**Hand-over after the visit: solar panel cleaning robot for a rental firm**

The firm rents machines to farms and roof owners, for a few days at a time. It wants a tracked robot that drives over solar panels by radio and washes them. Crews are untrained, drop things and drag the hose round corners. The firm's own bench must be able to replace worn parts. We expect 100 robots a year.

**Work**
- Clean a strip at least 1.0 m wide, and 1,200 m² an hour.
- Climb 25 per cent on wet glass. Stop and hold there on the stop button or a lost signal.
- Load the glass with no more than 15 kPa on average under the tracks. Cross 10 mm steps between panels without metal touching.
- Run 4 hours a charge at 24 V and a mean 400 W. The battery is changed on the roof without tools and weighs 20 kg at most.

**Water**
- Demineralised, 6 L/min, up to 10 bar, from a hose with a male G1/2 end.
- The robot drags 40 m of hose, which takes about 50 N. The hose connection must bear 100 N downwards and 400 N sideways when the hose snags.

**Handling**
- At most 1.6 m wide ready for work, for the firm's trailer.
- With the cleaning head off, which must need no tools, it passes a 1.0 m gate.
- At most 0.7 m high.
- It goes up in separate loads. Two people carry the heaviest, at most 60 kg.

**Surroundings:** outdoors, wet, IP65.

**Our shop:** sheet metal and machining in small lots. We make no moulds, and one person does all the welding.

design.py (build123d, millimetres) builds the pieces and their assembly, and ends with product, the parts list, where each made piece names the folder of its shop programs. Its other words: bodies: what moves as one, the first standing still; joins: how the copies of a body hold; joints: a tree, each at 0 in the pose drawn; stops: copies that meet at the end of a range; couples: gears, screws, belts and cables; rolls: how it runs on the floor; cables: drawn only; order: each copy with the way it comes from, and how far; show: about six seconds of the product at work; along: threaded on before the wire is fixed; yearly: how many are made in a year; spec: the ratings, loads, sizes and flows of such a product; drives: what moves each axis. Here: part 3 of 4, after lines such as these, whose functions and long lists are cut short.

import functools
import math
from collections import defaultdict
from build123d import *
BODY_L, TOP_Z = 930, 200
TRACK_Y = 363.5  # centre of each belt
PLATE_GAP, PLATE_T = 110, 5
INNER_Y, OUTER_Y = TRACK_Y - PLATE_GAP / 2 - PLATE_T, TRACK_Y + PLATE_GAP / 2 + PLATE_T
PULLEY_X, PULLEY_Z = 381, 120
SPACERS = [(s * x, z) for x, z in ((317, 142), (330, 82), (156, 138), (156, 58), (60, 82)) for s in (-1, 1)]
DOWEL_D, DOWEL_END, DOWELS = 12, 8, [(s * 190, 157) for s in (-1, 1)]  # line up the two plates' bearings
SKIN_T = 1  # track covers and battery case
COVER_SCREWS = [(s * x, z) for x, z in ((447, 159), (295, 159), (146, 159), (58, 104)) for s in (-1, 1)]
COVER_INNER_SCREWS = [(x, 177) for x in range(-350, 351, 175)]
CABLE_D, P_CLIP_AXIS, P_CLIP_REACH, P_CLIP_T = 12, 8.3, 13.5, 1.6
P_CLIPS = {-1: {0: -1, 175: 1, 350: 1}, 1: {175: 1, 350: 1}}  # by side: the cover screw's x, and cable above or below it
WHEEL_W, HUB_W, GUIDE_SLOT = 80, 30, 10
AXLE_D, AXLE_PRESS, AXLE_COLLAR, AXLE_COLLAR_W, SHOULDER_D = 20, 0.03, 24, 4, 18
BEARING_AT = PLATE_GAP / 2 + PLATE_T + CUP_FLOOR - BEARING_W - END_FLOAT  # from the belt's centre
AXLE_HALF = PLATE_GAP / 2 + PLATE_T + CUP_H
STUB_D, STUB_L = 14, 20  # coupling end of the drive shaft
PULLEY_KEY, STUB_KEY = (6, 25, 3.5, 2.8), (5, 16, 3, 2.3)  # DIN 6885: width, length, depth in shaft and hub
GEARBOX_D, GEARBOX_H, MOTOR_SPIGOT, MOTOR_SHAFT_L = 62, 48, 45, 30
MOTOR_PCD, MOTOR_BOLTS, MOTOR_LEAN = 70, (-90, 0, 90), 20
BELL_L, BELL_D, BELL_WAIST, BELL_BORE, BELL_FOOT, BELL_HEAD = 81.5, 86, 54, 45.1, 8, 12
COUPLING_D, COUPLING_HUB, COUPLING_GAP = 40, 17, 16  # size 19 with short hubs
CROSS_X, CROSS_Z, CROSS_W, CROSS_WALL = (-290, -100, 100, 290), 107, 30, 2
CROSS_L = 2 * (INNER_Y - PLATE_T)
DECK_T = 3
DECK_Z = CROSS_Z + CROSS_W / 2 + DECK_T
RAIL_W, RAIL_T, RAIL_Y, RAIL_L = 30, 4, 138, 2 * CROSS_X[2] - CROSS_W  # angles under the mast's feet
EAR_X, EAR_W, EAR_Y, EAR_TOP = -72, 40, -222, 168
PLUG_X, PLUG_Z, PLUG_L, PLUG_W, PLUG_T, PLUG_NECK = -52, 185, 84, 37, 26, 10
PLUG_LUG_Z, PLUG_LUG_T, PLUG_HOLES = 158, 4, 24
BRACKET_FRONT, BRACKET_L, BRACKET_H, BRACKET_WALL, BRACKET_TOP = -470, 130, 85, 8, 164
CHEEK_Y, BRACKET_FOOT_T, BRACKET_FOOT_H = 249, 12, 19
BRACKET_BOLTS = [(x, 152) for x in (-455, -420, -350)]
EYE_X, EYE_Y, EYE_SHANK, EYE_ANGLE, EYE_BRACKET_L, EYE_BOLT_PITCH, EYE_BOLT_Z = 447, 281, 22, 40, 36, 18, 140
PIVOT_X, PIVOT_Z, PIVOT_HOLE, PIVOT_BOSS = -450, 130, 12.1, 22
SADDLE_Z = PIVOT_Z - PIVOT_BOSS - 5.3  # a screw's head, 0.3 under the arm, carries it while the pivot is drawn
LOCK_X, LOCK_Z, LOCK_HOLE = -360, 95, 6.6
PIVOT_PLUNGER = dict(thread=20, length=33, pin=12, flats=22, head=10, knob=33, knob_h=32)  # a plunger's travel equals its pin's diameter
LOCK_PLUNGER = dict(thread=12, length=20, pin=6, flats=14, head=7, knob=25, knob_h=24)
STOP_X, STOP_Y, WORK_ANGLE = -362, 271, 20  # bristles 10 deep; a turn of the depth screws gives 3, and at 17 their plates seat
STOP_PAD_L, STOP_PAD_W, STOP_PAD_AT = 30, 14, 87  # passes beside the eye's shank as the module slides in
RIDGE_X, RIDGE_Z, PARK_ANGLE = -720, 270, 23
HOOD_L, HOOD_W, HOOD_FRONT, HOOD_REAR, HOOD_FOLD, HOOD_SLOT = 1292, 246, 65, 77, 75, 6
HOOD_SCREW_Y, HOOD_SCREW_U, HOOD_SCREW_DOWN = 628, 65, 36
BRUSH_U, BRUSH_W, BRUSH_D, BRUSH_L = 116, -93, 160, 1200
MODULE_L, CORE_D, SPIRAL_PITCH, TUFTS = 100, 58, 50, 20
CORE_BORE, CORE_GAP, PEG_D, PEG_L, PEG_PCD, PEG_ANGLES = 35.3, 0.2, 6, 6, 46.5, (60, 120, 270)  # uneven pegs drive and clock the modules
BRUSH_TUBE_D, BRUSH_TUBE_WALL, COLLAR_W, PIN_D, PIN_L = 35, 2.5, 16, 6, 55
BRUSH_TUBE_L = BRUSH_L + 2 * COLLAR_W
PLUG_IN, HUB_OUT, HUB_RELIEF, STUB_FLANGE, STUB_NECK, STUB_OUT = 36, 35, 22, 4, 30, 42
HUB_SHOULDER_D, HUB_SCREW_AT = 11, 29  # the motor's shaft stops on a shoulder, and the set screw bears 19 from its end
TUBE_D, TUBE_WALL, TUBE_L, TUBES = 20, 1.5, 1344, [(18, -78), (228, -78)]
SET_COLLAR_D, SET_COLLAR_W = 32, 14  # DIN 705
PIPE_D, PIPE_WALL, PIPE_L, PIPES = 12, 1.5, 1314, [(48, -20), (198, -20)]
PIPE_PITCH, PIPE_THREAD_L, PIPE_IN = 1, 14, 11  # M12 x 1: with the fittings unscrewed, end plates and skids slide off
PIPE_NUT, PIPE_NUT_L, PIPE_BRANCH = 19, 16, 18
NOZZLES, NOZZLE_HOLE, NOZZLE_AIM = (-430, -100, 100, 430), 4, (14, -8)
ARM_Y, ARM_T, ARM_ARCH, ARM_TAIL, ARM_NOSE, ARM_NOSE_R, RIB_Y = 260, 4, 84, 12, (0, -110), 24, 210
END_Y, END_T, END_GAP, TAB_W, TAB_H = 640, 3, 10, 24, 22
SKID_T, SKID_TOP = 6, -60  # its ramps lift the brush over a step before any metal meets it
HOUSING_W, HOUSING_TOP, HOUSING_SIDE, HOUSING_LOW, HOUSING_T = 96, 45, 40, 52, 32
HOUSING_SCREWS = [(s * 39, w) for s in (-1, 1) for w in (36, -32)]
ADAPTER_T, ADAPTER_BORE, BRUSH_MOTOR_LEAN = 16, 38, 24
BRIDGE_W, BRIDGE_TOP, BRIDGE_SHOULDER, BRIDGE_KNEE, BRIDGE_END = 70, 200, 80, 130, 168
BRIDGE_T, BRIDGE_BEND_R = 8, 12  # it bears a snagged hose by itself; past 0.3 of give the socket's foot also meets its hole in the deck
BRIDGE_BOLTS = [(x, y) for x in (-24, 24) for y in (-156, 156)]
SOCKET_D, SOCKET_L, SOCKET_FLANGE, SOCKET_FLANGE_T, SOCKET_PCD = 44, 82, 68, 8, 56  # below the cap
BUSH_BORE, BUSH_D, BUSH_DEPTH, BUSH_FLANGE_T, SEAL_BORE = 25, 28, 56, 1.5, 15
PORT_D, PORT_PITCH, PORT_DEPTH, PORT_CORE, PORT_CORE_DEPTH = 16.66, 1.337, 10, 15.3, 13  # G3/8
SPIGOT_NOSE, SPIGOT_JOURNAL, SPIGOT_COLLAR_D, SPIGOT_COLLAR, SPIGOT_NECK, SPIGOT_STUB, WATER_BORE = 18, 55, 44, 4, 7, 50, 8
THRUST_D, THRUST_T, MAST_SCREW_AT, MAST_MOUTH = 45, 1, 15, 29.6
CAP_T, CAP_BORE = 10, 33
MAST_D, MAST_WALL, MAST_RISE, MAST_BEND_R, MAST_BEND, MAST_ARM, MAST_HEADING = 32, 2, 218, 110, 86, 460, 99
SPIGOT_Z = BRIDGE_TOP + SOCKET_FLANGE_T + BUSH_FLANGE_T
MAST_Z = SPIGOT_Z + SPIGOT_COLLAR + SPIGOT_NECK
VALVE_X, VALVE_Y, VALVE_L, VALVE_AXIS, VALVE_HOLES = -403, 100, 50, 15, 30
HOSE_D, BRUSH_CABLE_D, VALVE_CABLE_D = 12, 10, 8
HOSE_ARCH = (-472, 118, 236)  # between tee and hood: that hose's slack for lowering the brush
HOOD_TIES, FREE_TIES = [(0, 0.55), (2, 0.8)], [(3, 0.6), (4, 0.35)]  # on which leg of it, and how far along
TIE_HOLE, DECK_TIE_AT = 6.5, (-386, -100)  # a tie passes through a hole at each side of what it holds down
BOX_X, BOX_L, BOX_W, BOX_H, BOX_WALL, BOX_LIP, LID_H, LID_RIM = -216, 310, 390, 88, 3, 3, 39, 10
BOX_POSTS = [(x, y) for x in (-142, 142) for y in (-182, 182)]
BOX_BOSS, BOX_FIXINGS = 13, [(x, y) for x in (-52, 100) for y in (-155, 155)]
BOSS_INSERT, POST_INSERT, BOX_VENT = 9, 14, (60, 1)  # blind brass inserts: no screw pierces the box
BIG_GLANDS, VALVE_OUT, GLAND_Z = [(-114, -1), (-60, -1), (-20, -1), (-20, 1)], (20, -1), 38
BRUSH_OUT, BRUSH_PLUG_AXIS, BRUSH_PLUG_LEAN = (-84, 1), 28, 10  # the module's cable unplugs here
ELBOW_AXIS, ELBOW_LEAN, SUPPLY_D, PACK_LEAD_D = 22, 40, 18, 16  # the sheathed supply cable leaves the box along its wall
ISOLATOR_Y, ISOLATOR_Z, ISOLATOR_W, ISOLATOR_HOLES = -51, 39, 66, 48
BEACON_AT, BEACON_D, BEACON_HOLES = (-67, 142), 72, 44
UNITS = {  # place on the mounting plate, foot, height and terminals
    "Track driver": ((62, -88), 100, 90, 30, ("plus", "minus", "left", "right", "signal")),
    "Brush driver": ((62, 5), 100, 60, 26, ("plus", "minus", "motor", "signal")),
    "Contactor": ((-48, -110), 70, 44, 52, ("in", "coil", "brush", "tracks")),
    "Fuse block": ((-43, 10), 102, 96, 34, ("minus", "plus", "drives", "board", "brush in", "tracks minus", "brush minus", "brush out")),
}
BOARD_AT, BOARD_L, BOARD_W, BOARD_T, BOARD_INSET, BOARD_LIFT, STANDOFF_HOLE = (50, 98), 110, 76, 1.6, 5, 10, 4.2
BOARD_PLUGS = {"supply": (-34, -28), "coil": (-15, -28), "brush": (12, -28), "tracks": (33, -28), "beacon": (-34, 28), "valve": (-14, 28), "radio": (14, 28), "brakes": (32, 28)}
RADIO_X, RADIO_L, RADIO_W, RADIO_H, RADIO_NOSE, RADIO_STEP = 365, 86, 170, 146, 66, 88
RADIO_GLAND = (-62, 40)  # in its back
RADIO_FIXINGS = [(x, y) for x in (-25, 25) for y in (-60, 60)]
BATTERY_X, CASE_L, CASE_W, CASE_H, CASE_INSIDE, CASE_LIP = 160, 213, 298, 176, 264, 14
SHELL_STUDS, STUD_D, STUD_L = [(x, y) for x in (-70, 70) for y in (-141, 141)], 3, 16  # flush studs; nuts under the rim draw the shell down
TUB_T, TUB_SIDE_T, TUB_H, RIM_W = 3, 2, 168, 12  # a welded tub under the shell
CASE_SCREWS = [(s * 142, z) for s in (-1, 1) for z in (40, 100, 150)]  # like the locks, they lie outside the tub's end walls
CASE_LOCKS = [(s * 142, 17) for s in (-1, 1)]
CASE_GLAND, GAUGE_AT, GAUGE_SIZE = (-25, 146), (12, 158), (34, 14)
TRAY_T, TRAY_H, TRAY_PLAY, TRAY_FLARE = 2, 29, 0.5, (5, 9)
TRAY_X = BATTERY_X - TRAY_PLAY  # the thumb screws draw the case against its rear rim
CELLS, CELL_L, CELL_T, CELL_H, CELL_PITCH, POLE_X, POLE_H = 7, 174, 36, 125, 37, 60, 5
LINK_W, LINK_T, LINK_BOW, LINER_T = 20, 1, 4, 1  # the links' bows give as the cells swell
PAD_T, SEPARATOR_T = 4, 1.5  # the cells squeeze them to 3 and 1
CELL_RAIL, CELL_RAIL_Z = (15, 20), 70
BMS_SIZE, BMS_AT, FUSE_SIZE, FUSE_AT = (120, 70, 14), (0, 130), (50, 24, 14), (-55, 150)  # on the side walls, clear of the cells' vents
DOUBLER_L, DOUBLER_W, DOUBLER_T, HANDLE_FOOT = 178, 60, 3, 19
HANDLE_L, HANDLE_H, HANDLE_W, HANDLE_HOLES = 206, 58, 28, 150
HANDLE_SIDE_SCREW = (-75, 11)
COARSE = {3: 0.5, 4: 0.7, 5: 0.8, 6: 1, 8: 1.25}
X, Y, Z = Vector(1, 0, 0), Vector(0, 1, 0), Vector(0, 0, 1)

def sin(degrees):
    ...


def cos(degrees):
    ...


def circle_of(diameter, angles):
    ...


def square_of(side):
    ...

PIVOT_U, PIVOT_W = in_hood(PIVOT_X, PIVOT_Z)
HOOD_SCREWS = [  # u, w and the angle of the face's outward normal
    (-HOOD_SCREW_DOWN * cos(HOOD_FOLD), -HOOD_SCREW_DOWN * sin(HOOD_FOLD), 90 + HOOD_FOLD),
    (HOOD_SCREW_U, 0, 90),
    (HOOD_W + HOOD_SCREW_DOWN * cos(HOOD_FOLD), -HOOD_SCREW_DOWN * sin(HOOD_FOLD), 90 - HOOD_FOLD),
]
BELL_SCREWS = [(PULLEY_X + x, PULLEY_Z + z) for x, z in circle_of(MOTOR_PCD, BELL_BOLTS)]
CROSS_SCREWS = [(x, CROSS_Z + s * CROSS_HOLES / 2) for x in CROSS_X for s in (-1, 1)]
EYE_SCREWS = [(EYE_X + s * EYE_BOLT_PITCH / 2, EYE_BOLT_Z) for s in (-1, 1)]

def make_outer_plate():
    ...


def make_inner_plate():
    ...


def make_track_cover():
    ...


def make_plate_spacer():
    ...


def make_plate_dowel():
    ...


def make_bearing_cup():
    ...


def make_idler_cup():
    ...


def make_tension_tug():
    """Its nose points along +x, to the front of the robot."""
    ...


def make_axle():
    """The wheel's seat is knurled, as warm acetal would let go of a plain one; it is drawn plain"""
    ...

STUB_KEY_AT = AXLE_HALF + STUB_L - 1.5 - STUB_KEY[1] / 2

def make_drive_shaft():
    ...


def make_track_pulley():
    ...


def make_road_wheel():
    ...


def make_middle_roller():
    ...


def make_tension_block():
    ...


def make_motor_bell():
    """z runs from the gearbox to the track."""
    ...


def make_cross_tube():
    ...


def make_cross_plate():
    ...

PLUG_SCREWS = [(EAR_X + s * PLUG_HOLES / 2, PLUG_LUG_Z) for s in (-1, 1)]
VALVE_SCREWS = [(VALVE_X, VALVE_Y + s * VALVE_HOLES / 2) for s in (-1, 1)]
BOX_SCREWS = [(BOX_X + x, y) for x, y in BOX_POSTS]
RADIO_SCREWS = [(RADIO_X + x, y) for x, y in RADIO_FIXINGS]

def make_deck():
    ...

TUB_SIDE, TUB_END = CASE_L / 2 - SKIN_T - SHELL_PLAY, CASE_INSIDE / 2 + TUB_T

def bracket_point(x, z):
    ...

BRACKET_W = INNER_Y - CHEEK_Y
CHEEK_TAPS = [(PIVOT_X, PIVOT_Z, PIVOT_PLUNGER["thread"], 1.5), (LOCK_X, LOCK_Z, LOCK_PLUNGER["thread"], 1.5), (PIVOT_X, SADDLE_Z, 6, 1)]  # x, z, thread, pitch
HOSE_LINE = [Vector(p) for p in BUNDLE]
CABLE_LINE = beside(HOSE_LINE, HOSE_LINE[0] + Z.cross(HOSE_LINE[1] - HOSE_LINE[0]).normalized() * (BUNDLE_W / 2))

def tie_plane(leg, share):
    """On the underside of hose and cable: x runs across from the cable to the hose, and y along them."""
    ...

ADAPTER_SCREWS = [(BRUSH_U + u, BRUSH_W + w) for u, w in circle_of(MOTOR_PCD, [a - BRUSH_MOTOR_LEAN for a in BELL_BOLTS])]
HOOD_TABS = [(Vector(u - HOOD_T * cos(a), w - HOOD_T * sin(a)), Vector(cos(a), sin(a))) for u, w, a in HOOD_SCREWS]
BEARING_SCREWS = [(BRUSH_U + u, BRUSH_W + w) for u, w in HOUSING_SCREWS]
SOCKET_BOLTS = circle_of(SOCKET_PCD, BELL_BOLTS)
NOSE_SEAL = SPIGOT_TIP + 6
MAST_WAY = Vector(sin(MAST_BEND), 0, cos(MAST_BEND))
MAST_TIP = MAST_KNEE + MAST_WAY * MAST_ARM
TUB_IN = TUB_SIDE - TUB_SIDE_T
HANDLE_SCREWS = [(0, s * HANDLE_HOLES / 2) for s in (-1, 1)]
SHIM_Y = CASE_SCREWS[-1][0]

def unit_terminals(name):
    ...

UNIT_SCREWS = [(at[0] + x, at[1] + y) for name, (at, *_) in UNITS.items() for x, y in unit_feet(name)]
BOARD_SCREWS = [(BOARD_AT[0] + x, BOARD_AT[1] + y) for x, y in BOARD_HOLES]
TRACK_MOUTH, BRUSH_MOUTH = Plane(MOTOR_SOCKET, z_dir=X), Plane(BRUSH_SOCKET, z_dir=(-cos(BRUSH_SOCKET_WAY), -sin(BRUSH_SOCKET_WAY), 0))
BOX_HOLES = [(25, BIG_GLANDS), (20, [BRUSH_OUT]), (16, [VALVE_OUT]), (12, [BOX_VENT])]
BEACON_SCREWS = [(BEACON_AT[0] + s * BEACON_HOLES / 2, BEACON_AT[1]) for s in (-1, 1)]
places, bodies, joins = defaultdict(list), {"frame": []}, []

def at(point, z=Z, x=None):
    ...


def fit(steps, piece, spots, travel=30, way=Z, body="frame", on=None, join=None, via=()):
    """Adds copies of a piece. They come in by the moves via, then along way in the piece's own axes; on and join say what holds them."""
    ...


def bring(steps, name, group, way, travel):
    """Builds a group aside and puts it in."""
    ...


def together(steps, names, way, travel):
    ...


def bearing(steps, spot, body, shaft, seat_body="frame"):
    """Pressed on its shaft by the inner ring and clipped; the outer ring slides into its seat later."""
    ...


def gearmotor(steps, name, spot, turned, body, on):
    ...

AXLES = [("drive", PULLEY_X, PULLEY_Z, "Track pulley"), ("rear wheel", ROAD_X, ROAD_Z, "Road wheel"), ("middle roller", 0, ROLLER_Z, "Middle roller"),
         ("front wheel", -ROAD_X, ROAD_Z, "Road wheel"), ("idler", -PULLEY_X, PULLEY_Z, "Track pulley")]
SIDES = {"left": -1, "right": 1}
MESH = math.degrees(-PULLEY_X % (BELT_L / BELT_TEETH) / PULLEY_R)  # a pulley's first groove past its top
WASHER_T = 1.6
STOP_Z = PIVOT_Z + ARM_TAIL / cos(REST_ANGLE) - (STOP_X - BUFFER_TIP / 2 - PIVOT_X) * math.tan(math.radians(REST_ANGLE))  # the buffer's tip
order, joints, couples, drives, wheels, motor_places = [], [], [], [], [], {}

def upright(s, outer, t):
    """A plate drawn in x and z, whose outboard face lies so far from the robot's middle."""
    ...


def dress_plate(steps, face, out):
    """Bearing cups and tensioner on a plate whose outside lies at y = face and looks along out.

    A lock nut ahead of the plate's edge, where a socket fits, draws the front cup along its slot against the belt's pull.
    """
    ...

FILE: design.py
def track_unit(side, s):
    steps, out, centre = [], Y * s, s * TRACK_Y
    within = s * (INNER_Y + PLATE_T)
    inner = fit(steps, "Inner plate", [upright(s, INNER_Y + PLATE_T, PLATE_T)])[0]
    fit(steps, "Clinch nut M6", [at((x, within, z), out) for x, z in BELL_SCREWS + CROSS_SCREWS], 10, on=inner, join="press")
    dress_plate(steps, s * INNER_Y, -out)
    fit(group := [], f"{side.capitalize()} carrier bracket", [Pos(BRACKET_FRONT, s * INNER_Y, BRACKET_TOP)])
    fit(group, "Screw M6x8, thread lock", [at((PIVOT_X, s * (CHEEK_Y + BRACKET_WALL), SADDLE_Z), out)], 15)
    bring(steps, f"{side} bracket", group, Z, 120)
    fit(steps, "Screw M6x16 button, thread lock", [at((x, within, z), out) for x, z in BRACKET_BOLTS], 20)
    fit(steps, "Eye bracket", [at((EYE_X, s * INNER_Y, BRACKET_TOP), Z, X * -s)], way=Y)
    fit(steps, "Screw M6x12 button, thread lock", [at((x, within, z), out) for x, z in EYE_SCREWS], 15)
    eyes = [Pos(x, s * EYE_Y, BRACKET_TOP) for x in (-EYE_X, EYE_X)]
    fit(steps, "Eye bolt", eyes)
    fit(steps, "Washer M8", [eye * at((0, 0, -BRACKET_WALL), -Z) for eye in eyes], 20)
    fit(steps, "Lock nut M8", [eye * at((0, 0, -BRACKET_WALL - WASHER_T), -Z, X) for eye in eyes], 20)
    fit(steps, "Plate spacer", [at((x, within, z), out) for x, z in SPACERS])
    fit(steps, "Bolt M6x16, thread lock", [at((x, s * INNER_Y, z), -out, X) for x, z in SPACERS], 20)
    fit(steps, "Plate dowel", [at((x, centre, z), out) for x, z in DOWELS])
    rims, spots, sets = [], [], {}
    for role, x, z, wheel in AXLES:
        name, group = f"{side} {role}", []
        spot = at((x, centre, z), -out, Vector(math.copysign(sin(MESH), x), 0, cos(MESH)))
        shaft = fit(group, "Drive shaft" if role == "drive" else "Axle", [spot], body=name)[0]
        if role == "drive":
            fit(group, "Pulley key", [spot * Pos(AXLE_D / 2 - PULLEY_KEY[2], 0, 0)], 10, X, name)
        rims += fit(group, wheel, [spot], 110, -Z, name, shaft, "press")
        fit(group, "Circlip 20", [spot * at((0, 0, -HUB_W / 2 - 0.05), -Z)], 70, body=name)
        for way in (Z, -Z):
            bearing(group, spot * at(way * BEARING_AT, way), name, shaft)
        bring(sets.setdefault(role, []), name, group, out, 120)
        joints.append({"name": name, "type": "hinge", "on": "frame", "moves": name, "at": [x, centre, z], "axis": [0, -1, 0]})
        spots.append(spot)
    # The belt's guide is laid in the drive pulley's groove first. With the tugs let right back it then rides over the idler (1877 of its 1880), and over each wheel.
    steps += sets.pop("drive")
    belt = fit(steps, "Track belt", [at((0, centre, 0), -Y, X)], 120, Z * -s)[0]
    steps += [step for role in reversed(sets) for step in sets[role]]
    couples.extend({"follows": f"{side} {role}", "drive": f"{side} drive", "between": [rims[0], rim], "belt": belt} for (role, *_), rim in zip(AXLES[1:], rims[1:]))
    wheels.append([f"{side} drive", rims[0]])
    fit(group := [], "Outer plate", [upright(s, OUTER_Y, PLATE_T)])
    dress_plate(group, s * OUTER_Y, out)
    bring(steps, f"{side} outer plate", group, out, 50)
    fit(steps, "Bolt M6x16, thread lock", [at((x, s * OUTER_Y, z), out, X) for x, z in SPACERS], 20)

    name, spot = f"{side} drive", spots[0]
    jaws = spot * Pos(0, 0, AXLE_HALF + STUB_L)
    facing = jaws * at((0, 0, COUPLING_GAP), -Z, -X)
    set_screw = at((0, STUB_D / 2 + 8, -COUPLING_HUB / 2), Y)
    fit(steps, "Coupling key", [spot * Pos(STUB_D / 2 - STUB_KEY[2], 0, STUB_KEY_AT)], 8, X, name)
    fit(steps, "Coupling hub", [jaws], body=name)
    fit(steps, "Set screw M5x8, thread lock", [jaws * set_screw], 15, body=name)
    fit(steps, "Coupling spider", [jaws], body=name)
    bell = at((PULLEY_X, s * (INNER_Y - BELL_L), PULLEY_Z), out, X * -s)
    fit(steps, "Motor bell", [bell], 60, -Z)
    fit(steps, "Screw M6x20, thread lock", [at((x, s * (INNER_Y - BELL_FOOT), z), -out) for x, z in BELL_SCREWS], 100)
    motor, group = bell * Rot(0, 0, -MOTOR_LEAN), []
    parts = gearmotor(group, "Track motor", motor, facing * Pos(0, 0, -COUPLING_HUB - 12), name, "frame")
    fit(group, "Coupling hub", [facing], body=name)
    fit(group, "Set screw M5x8, thread lock", [facing * set_screw], 15, body=name)
    bring(steps, f"{side} motor", group, -out, 60)
    fit(steps, "Screw M6x60, thread lock", [motor * at((x, y, -GEARBOX_H), -Z) for x, y in circle_of(MOTOR_PCD, MOTOR_BOLTS)], 65)
    # 0.6 N m x 25 x 0.75 for the worm; peak at the driver's limit of 20 A; 4400 rpm running light give 60 m/min
    drives.append({"joint": name, "by": parts, "rated": 11, "peak": 19, "speed": 1050, "brake": True})
    motor_places[side] = motor

    fit(steps, "Track cover", [at((0, centre, TOP_Z), Z, X * -s)], 120)
    lip = {x: at((x, s * (INNER_Y - SKIN_T), z), -out, Z * P_CLIPS[s].get(x, 1)) for x, z in COVER_INNER_SCREWS}
    clips = [lip.pop(x) for x in P_CLIPS[s]]
    fit(steps, "Screw M5x6 button, thread lock", [*[at((x, s * (OUTER_Y + SKIN_T), z), out) for x, z in COVER_SCREWS], *lip.values()], 10)
    fit(steps, "P-clip", clips, 15)
    fit(steps, "Screw M5x8 button, thread lock", [clip * Pos(0, 0, P_CLIP_T) for clip in clips], 12)
    stop = Pos(STOP_X, s * STOP_Y, STOP_Z)
    together(steps, fit(None, "Depth screw", [stop]) + fit(None, "Depth buffer", [stop]), -Z, 40)
    fit(steps, "Nut M8", [Pos(STOP_X, s * STOP_Y, BRACKET_TOP)], 20)
    return steps


def chassis():
    """TIG-welded frame between the two track units."""
    tubes = fit(order, "Cross tube", [at((x, 0, CROSS_Z), Y, X) for x in CROSS_X])
    for s in (-1, 1):
        fit(order, "Cross plate", [at((x, s * CROSS_L / 2, CROSS_Z), Y * s, X) for x in CROSS_X], on=tubes, join="weld")
    deck = fit(order, "Deck", [Pos(0, 0, DECK_Z - DECK_T)])[0]
    joins.extend([deck, tube, "weld"] for tube in tubes)  # stitched
    rails = fit(order, "Deck rail", [at((0, s * RAIL_Y, DECK_Z - DECK_T), Z, X * s) for s in (-1, 1)], 40, -Z, on=deck, join="weld")
    joins.extend([rail, tube, "weld"] for rail in rails for tube in tubes[1:3])
    fit(order, "Battery tray", [Pos(TRAY_X, 0, DECK_Z)], on=deck, join="weld")
    for side, s in SIDES.items():
        bring(order, f"{side} track", track_unit(side, s), Y * s, 150)
        for end in (-1, 1):
            fit(order, "Bolt M6x16, thread lock", [at((x, s * CROSS_L / 2, z), Y * -s, X) for x, z in CROSS_SCREWS if x * end > 0], 24, via=(X * (25 * end), Z * 160))


MAST = Rot(0, 0, MAST_HEADING)
INLET = MAST * Pos(0, 0, MAST_Z) * at(MAST_TIP, MAST_WAY, Y.cross(MAST_WAY))
MAST_ELBOW = at((0, 0, BRIDGE_TOP - SOCKET_L), -Z, Y)
STRAINER = at((VALVE_X, VALVE_Y + VALVE_L / 2, DECK_Z + VALVE_AXIS), Y, -Z)
TEE = at((VALVE_X, VALVE_Y - VALVE_L / 2, DECK_Z + VALVE_AXIS), -Y, Vector(-cos(60), 0, sin(60)))


def plumbing():
    under = DECK_Z - DECK_T
    fit(order, "Mast bridge", [Pos(0, 0, BRIDGE_TOP)], 100)
    fit(order, "Screw M6x25", [Pos(x, y, DECK_Z + BRIDGE_T) for x, y in BRIDGE_BOLTS], 30)
    fit(order, "Lock nut M6", [at((x, y, under - RAIL_T), -Z) for x, y in BRIDGE_BOLTS], 15)
    top, spigot, group = BRIDGE_TOP + SOCKET_FLANGE_T, MAST * Pos(0, 0, SPIGOT_Z), []
    socket = fit(order, "Mast socket", [Pos(0, 0, BRIDGE_TOP)], 100)[0]
    fit(order, "Plain bush", [Pos(0, 0, top - BUSH_DEPTH)], 60, on=socket, join="press")
    fit(order, "Flanged bush", [Pos(0, 0, top)], on=socket, join="press")
    fit(group, "Mast spigot", [spigot], body="mast")
    fit(group, "O-ring 11", [spigot * Pos(0, 0, NOSE_SEAL)], 12, -Z, "mast")
    fit(group, "Thrust washer", [spigot * Pos(0, 0, SPIGOT_COLLAR)], 65, body="mast")  # takes the water's lift against the cap
    bring(order, "spigot", group, Z, 90)
    fit(order, "Mast cap", [Pos(0, 0, top)], 80)
    fit(order, "Screw M5x35", [Pos(x, y, top + CAP_T) for x, y in SOCKET_BOLTS], 40)
    for x, y in SOCKET_BOLTS:
        fit(order, "Lock nut M5", [at((x, y, BRIDGE_TOP - BRIDGE_T), -Z)], 15, via=(X * math.copysign(30, x), Z * 100))
    fit(order, "Mast elbow", [MAST_ELBOW], 15)
    group = []
    fit(group, "Water valve", [Pos(VALVE_X, VALVE_Y, DECK_Z)])
    fit(group, "Strainer", [STRAINER], 15)
    fit(group, "Hose tee", [TEE], 15)
    bring(order, "valve", group, Z, 80)
    fit(order, "Screw M5x8, thread lock", [at((x, y, under), -Z) for x, y in VALVE_SCREWS], 12)


def mast():
    """Both stubs are bonded into the tube, which seals them; the screws pin them."""
    tube = MAST * Pos(0, 0, MAST_Z)
    bent = fit(order, "Mast tube", [tube], 70, body="mast", on="Mast spigot-1", join="glue")[0]
    fit(order, "Hose inlet", [INLET], 50, body="mast", on=bent, join="glue")
    for end, z in ((tube, MAST_SCREW_AT), (INLET, -MAST_SCREW_AT)):
        fit(order, "Screw M4x8 button, thread lock", [end * at((0, s * MAST_D / 2, z), Y * s) for s in (-1, 1)], 10, body="mast")
    joints.append({"name": "mast", "type": "hinge", "on": "frame", "moves": "mast", "at": [0, 0, SPIGOT_Z], "axis": [0, 0, 1]})


BOX = Pos(BOX_X, 0, DECK_Z)
BATTERY_ELBOW = BOX * at((BIG_GLANDS[0][0], -BOX_W / 2, GLAND_Z), -Y, (cos(ELBOW_LEAN), 0, sin(ELBOW_LEAN)))
BRUSH_PLUG = BOX * at((BRUSH_OUT[0], BOX_W / 2, GLAND_Z), Y, (-cos(BRUSH_PLUG_LEAN), 0, sin(BRUSH_PLUG_LEAN)))
RADIO_ENTRY = at((RADIO_X + RADIO_L / 2, RADIO_GLAND[0], DECK_Z + RADIO_GLAND[1]), X, -Y)
CHASSIS_Z = BOX_BOSS + DECK_T

def electrics():
    group, front = [], BOX * at((-BOX_L / 2, ISOLATOR_Y, ISOLATOR_Z), -X, -Y)
    fit(group, "Control box", [BOX])
    fit(group, "Gland M25", [BOX * at((x, s * BOX_W / 2, GLAND_Z), Y * s) for x, s in BIG_GLANDS[1:]], 15)
    fit(group, "Elbow gland", [BATTERY_ELBOW], 15)
    fit(group, "Gland M16", [BOX * at((VALVE_OUT[0], -BOX_W / 2, GLAND_Z), -Y)], 15)
    fit(group, "Brush socket", [BRUSH_PLUG], 15)
    fit(group, "Vent", [BOX * at((BOX_VENT[0], BOX_W / 2, GLAND_Z), Y)], 15)
    for d, row in BOX_HOLES:
        fit(group, f"Gland nut M{d}", [BOX * at((x, s * (BOX_W / 2 - BOX_WALL), GLAND_Z), Y * -s, Z) for x, s in row], 12)
    fit(group, "Isolator body", [front * Pos(0, 0, -BOX_WALL)], 100, Y)
    fit(group, "Isolator plate", [front])
    fit(group, "Screw M4x16", [front * Pos(x, y, 4) for x, y in square_of(ISOLATOR_HOLES)])
    fit(group, "Isolator knob", [front], 45, body="isolator")
    joints.append({"name": "isolator", "type": "hinge", "on": "frame", "moves": "isolator", "at": list(front.position), "axis": [-1, 0, 0], "range": [0, 90]})  # on to off
    bring(order, "box", group, Z, 120)
    fit(order, "Screw M5x12", [at((x, y, DECK_Z - DECK_T), -Z) for x, y in BOX_SCREWS], 15)
    group, top = [], BOX * Pos(0, 0, CHASSIS_Z)
    plate = fit(group, "Mounting plate", [BOX * Pos(0, 0, BOX_BOSS)])[0]
    fit(group, "Board standoff", [BOX * Pos(x, y, BOX_BOSS) for x, y in BOARD_SCREWS], 15, -Z, on=plate, join="press")
    for name, (spot, *_) in UNITS.items():
        fit(group, name, [top * Pos(*spot)])
    fit(group, "Screw M4x8, thread lock", [top * Pos(x, y, 3) for x, y in UNIT_SCREWS], 12)
    fit(group, "Control board", [BOX * Pos(*BOARD_AT, BOX_BOSS + BOARD_LIFT)])
    fit(group, "Screw M3x6", [BOX * Pos(x, y, BOX_BOSS + BOARD_LIFT + BOARD_T) for x, y in BOARD_SCREWS], 10)
    bring(order, "electronics", group, Z, 100)
    fit(order, "Screw M5x10", [top * Pos(x, y) for x, y in BOX_FIXINGS], 15)
    group, lid = [], BOX * Pos(0, 0, BOX_H)
    fit(group, "Control box lid", [lid])
    together(group, fit(None, "Beacon base", [lid * Pos(*BEACON_AT, LID_H)]) + fit(None, "Beacon lens", [lid * Pos(*BEACON_AT, LID_H + 13)]), Z, 20)
    fit(group, "Screw M4x8", [lid * at((x, y, LID_H - BOX_WALL), -Z) for x, y in BEACON_SCREWS], 12)
    bring(order, "lid", group, Z, 40)
    fit(order, "Screw M5x20 button", [lid * Pos(x, y, LID_RIM) for x, y in BOX_POSTS], 55)
    fit(group := [], "Radio receiver", [Pos(RADIO_X, 0, DECK_Z)])
    fit(group, "Receiver gland", [RADIO_ENTRY], 15)
    bring(order, "receiver", group, Z, 30)
    fit(order, "Screw M5x8, thread lock", [at((x, y, DECK_Z - DECK_T), -Z) for x, y in RADIO_SCREWS], 12)


CASE = Pos(BATTERY_X, 0, DECK_Z + TRAY_T)
CELL_Z = TUB_T + LINER_T
POLE_Z = CELL_Z + CELL_H + POLE_H
CELL_Y = [(k - (CELLS - 1) / 2) * CELL_PITCH for k in range(CELLS)]
CELL_GAPS = [y + CELL_PITCH / 2 for y in CELL_Y[:-1]]
PACK_GLAND, PACK_VENT = [CASE * at((-s * CASE_GLAND[0], s * TUB_END, CASE_GLAND[1]), Y * s, X) for s in (-1, 1)]
PLUG = at((PLUG_X, EAR_Y, PLUG_Z), -Y, X)


def battery():
    """A tub that is TIG-welded watertight, and a shell that screws down on it over a gasket."""
    base = fit(group := [], "Battery base", [CASE])[0]
    front = fit(group, "Battery front", [CASE * at((-TUB_SIDE, 0, 0), X, Y)], way=-Z, on=base, join="weld")[0]
    back = fit(group, "Battery back", [CASE * at((TUB_IN, 0, 0), X, Y)], on=base, join="weld")[0]
    rim = fit(group, "Battery rim", [CASE * Pos(0, 0, TUB_H)])[0]
    joins.extend([rim, wall, "weld"] for wall in (base, front, back))
    for s, wall in ((-1, front), (1, back)):
        fit(group, "Clinch nut M4", [CASE * at((s * TUB_IN, y, z), X * -s) for y, z in CASE_SCREWS], 8, on=wall, join="press")
        fit(group, "Shell shim", [CASE * at((s * TUB_SIDE, y, 0), X * s, Y * s) for y in (-SHIM_Y, SHIM_Y)], 10, on=wall, join="glue")
    fit(group, "Clinch nut M5", [CASE * at((TUB_IN, y, z), -X) for y, z in CASE_LOCKS], 8, on=back, join="press")
    liner = fit(group, "Cell liner", [CASE * Pos(0, 0, TUB_T)], 180, on=base, join="glue")[0]  # liner and cells lie in elastic polyurethane, its bed not drawn
    fit(group, "Charge gauge", [CASE * at((-TUB_IN, *GAUGE_AT), -X, Y)], 20, -Z, on=front, join="glue")
    fit(group, "Battery management board", [CASE * at((TUB_IN, *BMS_AT), -X, Y)], 20, on=back, join="glue")
    fit(group, "Battery fuse", [CASE * at((-TUB_IN, *FUSE_AT), X, Y)], 20, on=front, join="glue")
    fit(group, "Cell rail", [CASE * at((s * (TUB_IN - CELL_RAIL[0] / 2), 0, CELL_RAIL_Z), Y, X * -s) for s in (-1, 1)], 20, X, on=[front, back], join="glue")
    fit(group, "Cell pad", [CASE * at((0, s * CASE_INSIDE / 2, CELL_Z + CELL_H / 2), Y * -s, X) for s in (-1, 1)], 10, on=base, join="glue")
    for y in CELL_Y:
        cell = fit(group, "Cell", [CASE * Pos(0, y, CELL_Z)], 180, on=liner, join="glue")[0]
        if y < CELL_Y[-1]:
            fit(group, "Cell separator", [CASE * at((0, y + (CELL_PITCH - SEPARATOR_T) / 2, CELL_Z + CELL_H / 2), Y, X)], 10, on=cell, join="glue")
    fit(group, "Cell link", [CASE * Pos((-1) ** k * POLE_X, y, POLE_Z) for k, y in enumerate(CELL_GAPS)], 60)
    fit(group, "Cell terminal", [CASE * Pos(-POLE_X, CELL_Y[0], POLE_Z), CASE * Pos(POLE_X, CELL_Y[-1], POLE_Z) * Rot(0, 0, 180)], 60)
    fit(group, "Pole screw, thread lock", [CASE * Pos(s * POLE_X, y, POLE_Z + LINK_T) for s in (-1, 1) for y in CELL_Y], 15)
    fit(group, "Gland M25", [PACK_GLAND], 15)
    fit(group, "Pack vent", [PACK_VENT], 15)
    fit(group, "Gland nut M25", [spot * at((0, 0, -TUB_T), -Z, X) for spot in (PACK_GLAND, PACK_VENT)], 7)
    shell = fit(lid := [], "Battery shell", [CASE])[0]
    nuts = [CASE * at((x, y, CASE_H - SKIN_T), -Z, X) for x, y in HANDLE_SCREWS]
    fit(lid, "Clinch stud M3", [CASE * at((x, y, CASE_H), -Z) for x, y in SHELL_STUDS], 20, -Z, on=shell, join="press")
    fit(lid, "Battery gasket", [CASE * at((0, 0, CASE_H - SKIN_T), -Z, X)], 180, on=shell, join="glue")
    fit(lid, "Handle doubler", nuts, 15, on=shell, join="glue")
    fit(lid, "Battery handle", [CASE * Pos(0, 0, CASE_H)])
    fit(lid, "Screw M5x8 button, thread lock", [CASE * at((-HANDLE_W / 2, HANDLE_SIDE_SCREW[0], CASE_H + HANDLE_SIDE_SCREW[1]), -X)], 12)
    fit(lid, "Screw M6x30, thread lock", [CASE * Pos(x, y, CASE_H + HANDLE_FOOT) for x, y in HANDLE_SCREWS], 70)
    fit(lid, "Bonded seal", [nut * Pos(0, 0, DOUBLER_T) for nut in nuts], 15)
    fit(lid, "Dome nut M6", [nut * Pos(0, 0, DOUBLER_T + 1) for nut in nuts], 15)
    bring(group, "battery shell", lid, Z, 190)
    fit(group, "Lock nut M3", [CASE * at((x, y, TUB_H), -Z, X) for x, y in SHELL_STUDS], 12)  # until the side screws' holes line up
    fit(group, "Screw M4x6 button", [CASE * at((s * CASE_L / 2, y, z), X * s) for s in (-1, 1) for y, z in CASE_SCREWS], 10)
    bring(order, "battery", group, Z, 200)
    fit(order, "Thumb screw", [CASE * at((CASE_L / 2 + TRAY_T, y, z), X) for y, z in CASE_LOCKS], 18)
    together(order, [name for piece in ("Battery socket", "Battery plug", "Plug latch") for name in fit(None, piece, [PLUG])], -Y, 20)
    fit(order, "Screw M3x12", [at((x, EAR_Y - PLUG_LUG_T, z), -Y) for x, z in PLUG_SCREWS], 40, via=(Z * 100,))
    fit(order, "Lock nut M3", [at((x, EAR_Y + DECK_T, z), Y) for x, z in PLUG_SCREWS], 8)


HOOD = Pos(RIDGE_X, 0, RIDGE_Z) * Rot(0, PARK_ANGLE, 0)
BRUSH = HOOD * at((BRUSH_U, 0, BRUSH_W), Y, X)
BRUSH_MOTOR = HOOD * at((BRUSH_U, END_Y + ADAPTER_T, BRUSH_W), -Y, X) * Rot(0, 0, -BRUSH_MOTOR_LEAN)
PIPE_ELBOWS = [HOOD * at((u, s * PIPE_L / 2, w), Y * s, (cos(dip), 0, -sin(dip))) for s, dip, (u, w) in zip((-1, 1), (0, 15), PIPES)]
LOCK_TRAVEL = LOCK_PLUNGER["pin"]
WEB_EDGE = (PIVOT_X - BRACKET_FRONT, BRACKET_TOP - BRACKET_WALL - PIVOT_Z)
LIFT_ANGLE = round(math.degrees(math.atan2(WEB_EDGE[1], WEB_EDGE[0]) - math.asin(ARM_TAIL / math.hypot(*WEB_EDGE))) - PARK_ANGLE, 1)


def brush_module():
    steps, put = [], functools.partial(fit, body="carrier")
    arms = put(steps, "Carrier arm", [HOOD * at((0, s * ARM_Y + ARM_T / 2, 0), -Y, X) for s in (-1, 1)])
    ribs = put(steps, "Hood rib", [HOOD * at((0, s * RIB_Y + END_T / 2, 0), -Y, X) for s in (-1, 1)], 150, Y)
    tubes = put(steps, "Hood tube", [HOOD * at((u, 0, w), Y, X) for u, w in TUBES], TUBE_L)
    pipes = put(steps, "Spray pipe", [HOOD * at((u, 0, w), Y * -s, (-sin(aim), 0, -cos(aim))) for s, aim, (u, w) in zip((-1, 1), NOZZLE_AIM, PIPES)], PIPE_L)
    joins.extend([tube, arm, "weld"] for tube in tubes + pipes for arm in arms + ribs)  # TIG, in a jig
    put(steps, "Stop pad", [HOOD * at((PIVOT_U + STOP_PAD_AT, s * (ARM_Y + (ARM_T + STOP_PAD_W) / 2), PIVOT_W + ARM_TAIL - ARM_T), Z, X * s) for s in (-1, 1)], on=arms, join="weld")
    for pipe, spot in zip(pipes, places["Spray pipe"]):
        put(steps, "Nozzle", [spot * Pos(0, 0, z) for z in NOZZLES], 20, X, on=pipe, join="snap")
    collars = [HOOD * at((u, s * y, w), Y * s, Z) for y in (END_Y - END_T - SKID_T - SET_COLLAR_W, END_Y) for s in (-1, 1) for u, w in TUBES]
    screw = at((TUBE_D / 2 + 8, 0, SET_COLLAR_W / 2), X)
    put(steps, "Set collar", collars[:4], 60)
    put(steps, "Set screw M6x8, thread lock", [c * screw for c in collars[:4]], 12)

    roller, spin = [], functools.partial(fit, body="brush")
    near, far = [BRUSH * at((0, 0, s * BRUSH_TUBE_L / 2), Z * s, X) for s in (-1, 1)]

    def close(end, piece):
        plug = spin(roller, piece, [end], 45)[0]
        spin(roller, "Brush collar", [end * Pos(0, 0, -COLLAR_W)], 70)
        spin(roller, "Spring pin", [end * at((0, 0, -COLLAR_W / 2), -X)], 100, on=plug, join="press")
        return plug

    spin(roller, "Brush tube", [BRUSH])
    close(far, "Brush hub")
    for k in reversed(range(BRUSH_L // MODULE_L)):
        spin(roller, "Brush module", [BRUSH * Pos(0, 0, k * MODULE_L + CORE_GAP / 2 - BRUSH_L / 2)], 40 + (k + 1) * MODULE_L, -Z)
    bearing(roller, near * Pos(0, 0, STUB_NECK), "brush", close(near, "Brush stub"), "carrier")
    bring(steps, "brush roller", roller, (HOOD * Pos(-Z)).position - HOOD.position, 180)
    for s in (-1, 1):
        put(steps, "Skid", [HOOD * at((0, s * (END_Y - END_T - SKID_T / 2) + SKID_T / 2, 0), -Y, X)], 70, Z * -s)

    for name, s in (("Bearing end plate", -1), ("Motor end plate", 1)):
        group, inside = [], s * (END_Y - END_T)
        plate = put(group, name, [HOOD * at((0, s * END_Y, 0), -Y, X)])[0]
        nuts = [at((p.X - END_T * out.X, s * HOOD_SCREW_Y, p.Y - END_T * out.Y), (-out.X, 0, -out.Y)) for p, out in HOOD_TABS]
        if s < 0:
            nuts += [at((u, inside, w), Y) for u, w in BEARING_SCREWS]
        put(group, "Clinch nut M5", [HOOD * nut for nut in nuts], 8, on=plate, join="press")
        if s > 0:
            put(group, "Motor adapter", [BRUSH_MOTOR], way=-Z)
            put(group, "Screw M6x12 button, thread lock", [HOOD * at((u, inside, w), -Y) for u, w in ADAPTER_SCREWS], 15)
        bring(steps, name.lower(), group, Y * s, 70)
    put(steps, "Set collar", collars[4:], 40)
    put(steps, "Set screw M6x8, thread lock", [c * screw for c in collars[4:]], 12)
    put(steps, "Tube plug", [HOOD * at((u, s * TUBE_L / 2, w), Y * s) for s in (-1, 1) for u, w in TUBES], 20, on=tubes * 2, join="press")
    housing = HOOD * at((BRUSH_U, -END_Y, BRUSH_W), -Y, X)
    put(steps, "Bearing housing", [housing])
    put(steps, "Screw M5x40 countersunk, thread lock", [housing * Pos(u, w, HOUSING_T) for u, w in HOUSING_SCREWS], 45)
    parts = gearmotor(group := [], "Brush motor", BRUSH_MOTOR, BRUSH * at((0, 0, END_Y + ADAPTER_T), -Z, X), "brush", "carrier")
    bring(steps, "brush motor", group, Y, 45)
    put(steps, "Screw M6x60, thread lock", [BRUSH_MOTOR * at((x, y, -GEARBOX_H), -Z) for x, y in circle_of(MOTOR_PCD, MOTOR_BOLTS)], 65)
    spin(steps, "Set screw M6x8, thread lock", [far * at((0, STUB_D / 2 + 8, HUB_SCREW_AT), Y)], 40)
    put(steps, "Pipe elbow", PIPE_ELBOWS, 30)
    put(steps, "Pipe cap", [HOOD * at((u, -s * PIPE_L / 2, w), Y * -s, X) for s, (u, w) in zip((-1, 1), PIPES)], 30)
    put(steps, "Hood", [HOOD], 160, Vector(-cos(HOOD_FOLD), 0, sin(HOOD_FOLD)))
    put(steps, "Screw M5x8 button, thread lock", [HOOD * at((u, s * HOOD_SCREW_Y, w), (cos(a), 0, sin(a))) for s in (-1, 1) for u, w, a in HOOD_SCREWS], 10)
    put(steps, "Handle grip", [HOOD * at((0, s * ARM_Y, 0), -Y, X) for s in (-1, 1)], 16, -Y, on=arms, join="clamp")
    bring(order, "brush module", steps, Vector(-cos(PARK_ANGLE), 0, sin(PARK_ANGLE)), 200)  # its tails slide in over the saddles

    def plunger(name, sizes, x, z, s, body="frame"):
        spot = at((x, s * (CHEEK_Y + BRACKET_WALL - 0.5 - sizes["length"]), z), Y * -s, X)
        fit(order, f"Plunger nut M{sizes['thread']}", [at((x, s * CHEEK_Y, z), Y * -s, X)], 15)
        together(order, fit(None, name, [spot]) + fit(None, name + " pin", [spot], body=body), Y * -s, sizes["length"] + sizes["pin"])
        return spot

    for side, s in SIDES.items():
        plunger("Pivot plunger", PIVOT_PLUNGER, PIVOT_X, PIVOT_Z, s)  # it is pulled only to take the module off
        lock = plunger("Parking lock", LOCK_PLUNGER, LOCK_X, LOCK_Z, s, f"{side} lock")
        joints.append({"name": f"{side} lock", "type": "slide", "on": "frame", "moves": f"{side} lock", "at": list(lock.position), "axis": [0, -s, 0], "range": [0, LOCK_TRAVEL]})
    joints.append({"name": "carrier", "type": "hinge", "on": "frame", "moves": "carrier", "at": [PIVOT_X, 0, PIVOT_Z], "axis": [0, -1, 0], "range": [-LIFT_ANGLE, WORK_ANGLE],
                   "after": {f"{side} lock": LOCK_TRAVEL for side in SIDES}, "holds_by": ["Parking lock pin-1", arms[0]]})
    joints.append({"name": "brush", "type": "hinge", "on": "carrier", "moves": "brush", "at": list(BRUSH.position), "axis": [0, 1, 0]})
    drives.append({"joint": "brush", "by": parts, "rated": 3.6, "peak": 10, "speed": 1500})  # peak at the driver's limit of 20 A, for 2 s


def dress_cables():
    """Two ties hold hose and cable down on the hood, on both sides of the right track, and two more bundle their loop."""
    fit(order, "Brush plug", [BRUSH_PLUG], 11)
    ties = fit(None, "Hood tie", [HOOD * Location(tie_plane(*tie)) for tie in HOOD_TIES], body="carrier", on="Hood-1", join="tie")
    ties += fit(None, "Bundle tie", [HOOD * Location(tie_plane(*tie)) for tie in FREE_TIES], body="carrier")
    ties += fit(None, "Deck tie", [Pos(*DECK_TIE_AT, DECK_Z)], on="Deck-1", join="tie")
    order.extend({"put": [tie], "in_place": "tied"} for tie in ties)


chassis()
plumbing()
electrics()
battery()
brush_module()
dress_cables()
mast()


# ================================================================ hoses and cables
def lead(d, finish, frame=(), carrier=()):
    """A hose or cable along these corners, each rounded as widely as its neighbours allow."""
    corners, through = [(body, Vector(p)) for body, points in (("frame", frame), ("carrier", carrier)) for p in points], []
    legs = [b[1] - a[1] for a, b in zip(corners, corners[1:])]
    turns = [0] + [math.tan(math.radians(a.get_angle(b) / 2)) for a, b in zip(legs, legs[1:])] + [0]
    radii = [leg.length / max(a + b, 0.001) for leg, a, b in zip(legs, turns, turns[1:])]
    cuts = [turn * min(radii[max(k - 1, 0):k + 1]) for k, turn in enumerate(turns)]
    for k, leg in enumerate(legs):
        for s in (cuts[k], leg.length - cuts[k + 1]):
            body, point = corners[k + (2 * s > leg.length)][0], corners[k][1] + leg.normalized() * s
            if not through or (point - Vector(through[-1][1])).length > 1:
                through.append([body, [round(v, 2) for v in point], [round(v, 4) for v in leg.normalized()]])
    return {"d": d, "finish": finish, "through": through}


def within(place, *points):
    return [(place * Pos(*p)).position for p in points]


def outlet(place, seat, way, depth, run):
    """The straight way out of a socket: its seat, its mouth and the first corner."""
    return within(place, *[Vector(seat) + way * s for s in (0, depth, depth + run)])


def branch(place, high, run):
    return outlet(place, (16, 0, high), X, 18, run)


def gland(x, s, run, depth=39):
    return outlet(BOX, (x, s * (BOX_W / 2 - 9), GLAND_Z), Y * s, depth, run)


def motor_plug(place, run, socket=TRACK_MOUTH):
    return outlet(place * Location(socket), Z * 10, -Z, 10, run)


def clipped(s, above, *stations):
    """Points on the line of a track's P-clips."""
    return [(x, s * (INNER_Y - SKIN_T - P_CLIP_AXIS), COVER_INNER_SCREWS[0][1] + above * P_CLIP_REACH) for x in stations]


def tied(line):
    """A line of the bundle, held straight where it passes each tie."""
    points = list(line)
    for leg, share in reversed(HOOD_TIES + FREE_TIES):
        tie = tie_plane(leg, share)
        points.insert(leg + 1, line[leg] + tie.y_dir * (tie.origin - line[leg]).dot(tie.y_dir))
    return within(HOOD, *points)


def terminal(unit, name):
    return within(BOX * Pos(*UNITS[unit][0], CHASSIS_Z), *[(*unit_terminals(unit)[name], z) for z in (14, UNITS[unit][3] - 6)])


def header(name, aside=0):
    return within(BOX * Pos(*BOARD_AT, BOX_BOSS + BOARD_LIFT) * Pos(X * aside), *[(*BOARD_PLUGS[name], z) for z in (BOARD_T, 12)])


def pole(x, y):
    return within(BOX, (x - BOX_L / 2, ISOLATOR_Y + y, ISOLATOR_Z + 29))


def entry(x, s, aside=0):
    return within(BOX, *[(x + aside, s * (BOX_W / 2 - run), GLAND_Z) for run in (9, 33)])


def through_elbow(aside, run, elbow=BATTERY_ELBOW):
    return within(elbow, (16, aside, ELBOW_AXIS), (0, aside, ELBOW_AXIS), (0, aside, -run))


def loom(d, finish, start, end, high):
    """A wire in the control box: up from one end, across at this height and down to the other."""
    return lead(d, finish, [*start, *[(p.X, p.Y, DECK_Z + high) for p in (start[-1], end[-1])], *end[::-1]])


BLUE, BLACK, RED, GREY = "#1c5c9c rubber", "black rubber", "red rubber", "grey rubber"
LEFT_OUT, RADIO_IN, RIGHT_OUT = BIG_GLANDS[1:]
PLUG_Y, LUG_Z, BMS_X, FUSE_X = EAR_Y - PLUG_T / 2, POLE_Z + 4, TUB_IN - BMS_SIZE[2], FUSE_SIZE[2] - TUB_IN
MAIN_WIRE = 5.8  # 10 mm2
hoses = [
    lead(HOSE_D, BLUE, [*branch(MAST_ELBOW, 18, 30), (-70, 151, 68), *branch(STRAINER, 26, 44)[::-1]]),
    lead(HOSE_D, BLUE, [*outlet(TEE, (0, 0, 34), Z, 18, 34), (-474, -50, 172)],
         [(-548, -270, 226), (-532, -410, 243), (-560, -550, 286), (-596, -666, 304), *branch(PIPE_ELBOWS[0], PIPE_BRANCH, 55)[::-1]]),
    lead(HOSE_D, BLUE, [*branch(TEE, 18, 56), HOSE_ARCH], [*tied(HOSE_LINE), *within(HOOD, (378, 610, 20)), *branch(PIPE_ELBOWS[1], PIPE_BRANCH, 82)[::-1]]),
]
harness = [
    lead(PACK_LEAD_D, BLACK, [*outlet(PACK_GLAND, (0, 0, -9), Z, 39, 101), (212, -262, 112), (44, PLUG_Y, PLUG_Z), (PLUG_X + PLUG_L / 2 - PLUG_NECK, PLUG_Y, PLUG_Z)]),
    lead(SUPPLY_D, BLACK, [*branch(BATTERY_ELBOW, ELBOW_AXIS, 56), (-135, PLUG_Y, PLUG_Z), (PLUG_X - PLUG_L / 2 + PLUG_NECK, PLUG_Y, PLUG_Z)]),
    lead(CABLE_D, BLACK, [*gland(*LEFT_OUT, 69), *clipped(-1, -1, -100, 100, 255), *motor_plug(motor_places["left"], 60)[::-1]]),
    lead(CABLE_D, BLACK, [*gland(*RIGHT_OUT, 45), *clipped(1, 1, 60, 160, 360, 385), (412, 268, 190), (478, 266, 186), *motor_plug(motor_places["right"], 44)[::-1]]),
    lead(CABLE_D, BLACK, [*gland(*RADIO_IN, 44), *clipped(-1, 1, -60, 160, 360, 385), (436, -274, 198), (434, -176, 176), *branch(RADIO_ENTRY, ELBOW_AXIS, 26)[::-1]]),
    lead(4, GREY, through_elbow(0, 10, RADIO_ENTRY)),
    lead(BRUSH_CABLE_D, BLACK, branch(BRUSH_PLUG, BRUSH_PLUG_AXIS, 100), [(-442, 58, 172), (-512, 68, 198), *tied(CABLE_LINE), *motor_plug(BRUSH_MOTOR, 100, BRUSH_MOUTH)[::-1]]),
    lead(VALVE_CABLE_D, BLACK, [
        *gland(*VALVE_OUT, 34, 34), (-252, -232, 136), (-335, -211, 130), *[(DECK_TIE_AT[0], y, DECK_Z + VALVE_CABLE_D / 2) for y in (-209, DECK_TIE_AT[1], -5)],
        *outlet(Pos(VALVE_X, VALVE_Y, DECK_Z), (0, -10, 50), -Y, 7, 45)[::-1]]),
]
box_wires = [
    loom(MAIN_WIRE, RED, through_elbow(-3, 41), pole(46, -16), 98),
    loom(MAIN_WIRE, BLACK, through_elbow(3, 33), pole(16, -16), 92),
    loom(MAIN_WIRE, RED, pole(46, 8), terminal("Fuse block", "plus"), 100),
    loom(MAIN_WIRE, BLACK, pole(16, 20), terminal("Fuse block", "minus"), 88),
    loom(MAIN_WIRE, RED, terminal("Fuse block", "drives"), terminal("Contactor", "in"), 92),
    loom(MAIN_WIRE, RED, terminal("Contactor", "tracks"), terminal("Track driver", "plus"), 80),
    loom(MAIN_WIRE, RED, terminal("Contactor", "brush"), terminal("Fuse block", "brush in"), 86),
    loom(3.5, RED, terminal("Fuse block", "brush out"), terminal("Brush driver", "plus"), 62),
    loom(MAIN_WIRE, BLACK, terminal("Fuse block", "tracks minus"), terminal("Track driver", "minus"), 70),
    loom(3.5, BLACK, terminal("Fuse block", "brush minus"), terminal("Brush driver", "minus"), 76),
    loom(5.5, BLACK, terminal("Track driver", "left"), entry(*LEFT_OUT), 84),
    loom(5.5, BLACK, terminal("Track driver", "right"), entry(*RIGHT_OUT), 90),
    loom(5.5, BLACK, terminal("Brush driver", "motor"), entry(*BRUSH_OUT), 74),
    loom(3.5, GREY, terminal("Fuse block", "board"), header("supply"), 68),
    loom(3.5, GREY, header("coil"), terminal("Contactor", "coil"), 106),
    loom(3.5, GREY, header("brush"), terminal("Brush driver", "signal"), 58),
    loom(5.5, GREY, header("tracks"), terminal("Track driver", "signal"), 66),
    loom(4, GREY, header("radio"), entry(*RADIO_IN), 113),
    loom(3, GREY, header("brakes", 2.5), entry(*LEFT_OUT, -4.5), 120),
    loom(3, GREY, header("brakes", -2.5), entry(*RIGHT_OUT, 4.5), 60),
    loom(3.5, GREY, header("valve"), entry(*VALVE_OUT), 101),
    loom(3.5, GREY, header("beacon"), within(BOX, (*BEACON_AT, BOX_H + LID_H + 6)), 72),
]
pack_wires = [lead(d, finish, within(CASE, *corners)) for d, finish, *corners in (
    (MAIN_WIRE, BLACK, (POLE_X - 22, CELL_Y[-1], LUG_Z), (16, CELL_Y[-1], LUG_Z), (24, 50, 148), (BMS_X, 50, 148)),
    (MAIN_WIRE, BLACK, (BMS_X, -52, 150), (CASE_GLAND[0] + 3, -52, 150), (CASE_GLAND[0] + 3, 9 - TUB_END, CASE_GLAND[1])),
    (MAIN_WIRE, RED, (22 - POLE_X, CELL_Y[0], LUG_Z), (-2, CELL_Y[0], LUG_Z), (-2, -66, LUG_Z), (-40, -66, 142), (-58, -68, 150), (FUSE_X, -68, 150)),
    (MAIN_WIRE, RED, (FUSE_X, -40, 152), (CASE_GLAND[0] - 3, -40, 152), (CASE_GLAND[0] - 3, 9 - TUB_END, CASE_GLAND[1])),
    *[(1.5, finish, (BMS_X, GAUGE_AT[0] + y, 163), (0, GAUGE_AT[0] + y, 163), (6 - TUB_IN, GAUGE_AT[0] + y, GAUGE_AT[1])) for finish, y in ((RED, 2), (BLACK, -2))],
    *[(1.5, GREY, (BMS_X, y * 0.42, 158), (POLE_X + 16, y * 0.42, 158), ((-1) ** k * POLE_X, y, 158), ((-1) ** k * POLE_X, y, POLE_Z + LINK_T + LINK_BOW))
      for k, y in enumerate(CELL_GAPS)],  # balance leads
    (1.5, GREY, (BMS_X, -45, 161), (-20, -45, 161), (17 - POLE_X, CELL_Y[0], 158), (17 - POLE_X, CELL_Y[0], POLE_Z + 8)),
)]
# Rails: 24 V (21 to 29.4) from the 7S 72 Ah pack. The drivers limit each motor to 20 A, so it gives 61.5 A at most and 31 A at the motors' ratings.
#   In series, on 10 mm2: pack fuse 80 A, protection module 100 A, sealed plug 80 A, and the stop isolator 80 A, which cuts both poles.
#   Drives (60 A): 70 A fuse, 100 A contactor and track driver, 10 mm2; from the contactor through the 15 A fuse to the brush driver, 2.5 mm2.
#   Control, 24 V 1.5 A: 3 A fuse, board. Logic, 5 V 0.1 A: regulator on the board.
# Track motors (11.5 A, 20 A peak each): two-channel driver, 3 x 2.5 mm2 in the 12 mm cables. Hall sensors and thermistor go to the driver in the same cable, 6 x 0.25 mm2.
#   A 25:1 worm doesn't surely lock itself, so each has a spring brake (0.3 A, 2 x 0.5 mm2) that holds 12 N m; 25 per cent ask 5.
# Brakes: fed through the receiver's stop relay, the track driver's ready relay and the board's MOSFET, in series; any of them lets both brakes close.
#   The ready relay lives on the drive rail. It drops when the 70 A fuse or the contactor opens, and when the driver trips: a hot motor trips it, and never lowers its limit.
#   The board reads that relay and both speeds (9 x 0.25 mm2), and also closes the brakes when a track doesn't turn as commanded.
# Brush motor (7 A, 20 A peak): its driver, 3 x 1.5 mm2, and its thermistor, 2 x 0.25 mm2, through the 20 A plug and the 10 mm cable.
#   The driver trips on a hot winding, and on overload: after 2 s at 20 A, 5 s at 14 A, never at 7 A. The 15 A fuse backs it up.
#   Its fault line (low while it is sound, so that a broken wire counts too) tells the board, which stops the robot and flashes the beacon.
# Receiver (24 V 0.13 A): serial line and stop relay to the board in a 12 mm cable. The relay feeds the contactor's coil and the brakes' chain:
#   the transmitter's stop button, or a lost signal, cuts the drives and lets the brakes close.
# Board outputs: PWM and direction to the drivers; MOSFETs for the contactor's coil (0.17 A), the brakes, the water valve (0.33 A, 8 mm cable) and the beacon (0.1 A).
cables = hoses + harness + box_wires + pack_wires


def copies(name, part):
    return [place * part for place in places[name]]


# ================================================================ bill of materials
AL_5052, AL_6061, AL_6063 = "aluminium 5052-H32", "aluminium 6061-T6", "aluminium 6063-T6"
STEEL_304, STEEL_303, ACETAL = "stainless steel 304", "stainless steel 303", "acetal (POM)"
A2, A4, SPRING_STEEL = "stainless steel 304", "stainless steel 316", "stainless spring steel 301"
HARD_STEEL = "stainless steel 420"  # bearing rings, and clinch nuts and studs, which must be harder than their sheet
STEEL_TONE = "stainless steel"  # aluminium, brushed and anodised to match the track covers
TRACK_MOTOR = "brushless worm gear motor 24 V 220 W, 0.6 N m at 3500 rpm, 25:1, 11 N m, Hall sensors, thermistor, spring-applied brake 0.5 N m 7 W, IP65"
BRUSH_MOTOR_NAME = "brushless worm gear motor 24 V 120 W, 3000 rpm, 12:1, 3.6 N m, thermistor, IP65"
TRACK_DRIVER = "two-channel brushless motor driver 24 V, 25 A a channel, current limit, Hall, thermistor, PWM and direction inputs, speed outputs, ready relay 2 A"
BRUSH_DRIVER = "sensorless brushless motor driver 24 V 25 A, current limit with timed overload trip, thermistor, PWM and direction inputs, fault output"
PLUNGER = "index plunger M{thread}x1.5, pin {pin}, travel {pin}, with rest position"
BUFFER = "rubber stop buffer 25 x 15 on a stainless stud M8 x 25"
CONNECTOR = "two-pole keyed power connector 80 A, IP67, with bail latch and cable glands"
BEACON = "LED beacon lamp 24 V 2 W, amber, IP65"
ISOLATOR = "emergency stop isolator switch 80 A, 2-pole, plate 66 x 66, IP65"


def made(name, material, finish=None, **more):
    finish = finish or ("aluminium" if material.startswith("aluminium") else "stainless steel")
    return {name: {"folder": name.lower().replace(" ", "_"), "material": material, "finish": finish, **more}}


def standard(name, finish="stainless steel", material=A2):
    return {"bought": name, "material": material, "finish": finish}


def bought(name, material, finish, grams, threads=None, **more):
    return {"bought": name, "material": material, "finish": finish, "grams": grams, **({"threads": threads} if threads else {}), **more}


def thread(d, start, end, pitch=None, male=False):
    return {"male": male, "d": d, "pitch": pitch or COARSE[d], "from": list(start), "to": list(end)}


def water(inlet, outlet, clear):
    return {"of": "water", "bar": 10, "in": list(inlet.position), "out": list(outlet.position), "bore": clear}


def bracket_threads(s):
    """For the depth screw and both plungers."""
    stop, (outside, inside) = (STOP_X - BRACKET_FRONT, s * (INNER_Y - STOP_Y)), (s * (BRACKET_W - t) for t in (0, BRACKET_WALL))
    taps = [(*bracket_point(x, z), d, pitch) for x, z, d, pitch in CHEEK_TAPS[:2]]
    return [thread(8, (*stop, 0), (*stop, -BRACKET_WALL)), *[thread(d, (x, outside, z), (x, inside, z), pitch) for x, z, d, pitch in taps]]


def plunger_thread(sizes):
    return [thread(sizes["thread"], (0, 0, -1), (0, 0, -sizes["length"]), 1.5, True)]


PORT_STUD = thread(PORT_D, (0, 0, 0), (0, 0, -8), PORT_PITCH, True)
PIPE_THREADS = [thread(PIPE_D, (0, 0, s * PIPE_L / 2), (0, 0, s * (PIPE_L / 2 - PIPE_THREAD_L)), PIPE_PITCH, True) for s in (-1, 1)]
PIPE_PORT = thread(PIPE_D, (0, 0, -PIPE_IN), (0, 0, 0), PIPE_PITCH)
VALVE_THREADS = [thread(PORT_D, (0, s * VALVE_L / 2, VALVE_AXIS), (0, s * (VALVE_L / 2 - 10), VALVE_AXIS), PORT_PITCH) for s in (-1, 1)]
VALVE_THREADS += [thread(5, (0, s * VALVE_HOLES / 2, 0), (0, s * VALVE_HOLES / 2, 6)) for s in (-1, 1)]
RADIO_THREADS = [thread(5, (x, y, 0), (x, y, 10)) for x, y in RADIO_FIXINGS]
RADIO_THREADS += [thread(20, *[(RADIO_L / 2 - x, *RADIO_GLAND) for x in (0, 10)], 1.5)]
BOX_THREADS = [thread(5, (x, y, z), (x, y, z + way * POST_INSERT)) for x, y in BOX_POSTS for z, way in ((0, 1), (BOX_H, -1))]
BOX_THREADS += [thread(5, (x, y, BOX_BOSS), (x, y, BOX_BOSS - BOSS_INSERT)) for x, y in BOX_FIXINGS]

if __name__ == "__main__":
    assembly = Compound(children=[
        *copies("Outer plate", make_outer_plate()),  # Outer plate
        *copies("Inner plate", make_inner_plate()),  # Inner plate
        *copies("Track cover", make_track_cover()),  # Track cover
        *copies("Plate spacer", make_plate_spacer()),  # Plate spacer
        *copies("Plate dowel", make_plate_dowel()),  # Plate dowel
        *copies("Bearing cup", make_bearing_cup()),  # Bearing cup
        *copies("Idler cup", make_idler_cup()),  # Idler cup

        *copies("Axle", make_axle()),  # Axle
        *copies("Drive shaft", make_drive_shaft()),  # Drive shaft
        *copies("Track pulley", make_track_pulley()),  # Track pulley
        *copies("Road wheel", make_road_wheel()),  # Road wheel
        *copies("Middle roller", make_middle_roller()),  # Middle roller
        *copies("Tension block", make_tension_block()),  # Tension block
        *copies("Tension tug", make_tension_tug()),  # Tension tug
        *copies("Motor bell", make_motor_bell()),  # Motor bell
        *copies("Cross tube", make_cross_tube()),  # Cross tube
        *copies("Cross plate", make_cross_plate()),  # Cross plate
        *copies("Deck", make_deck()),  # Deck
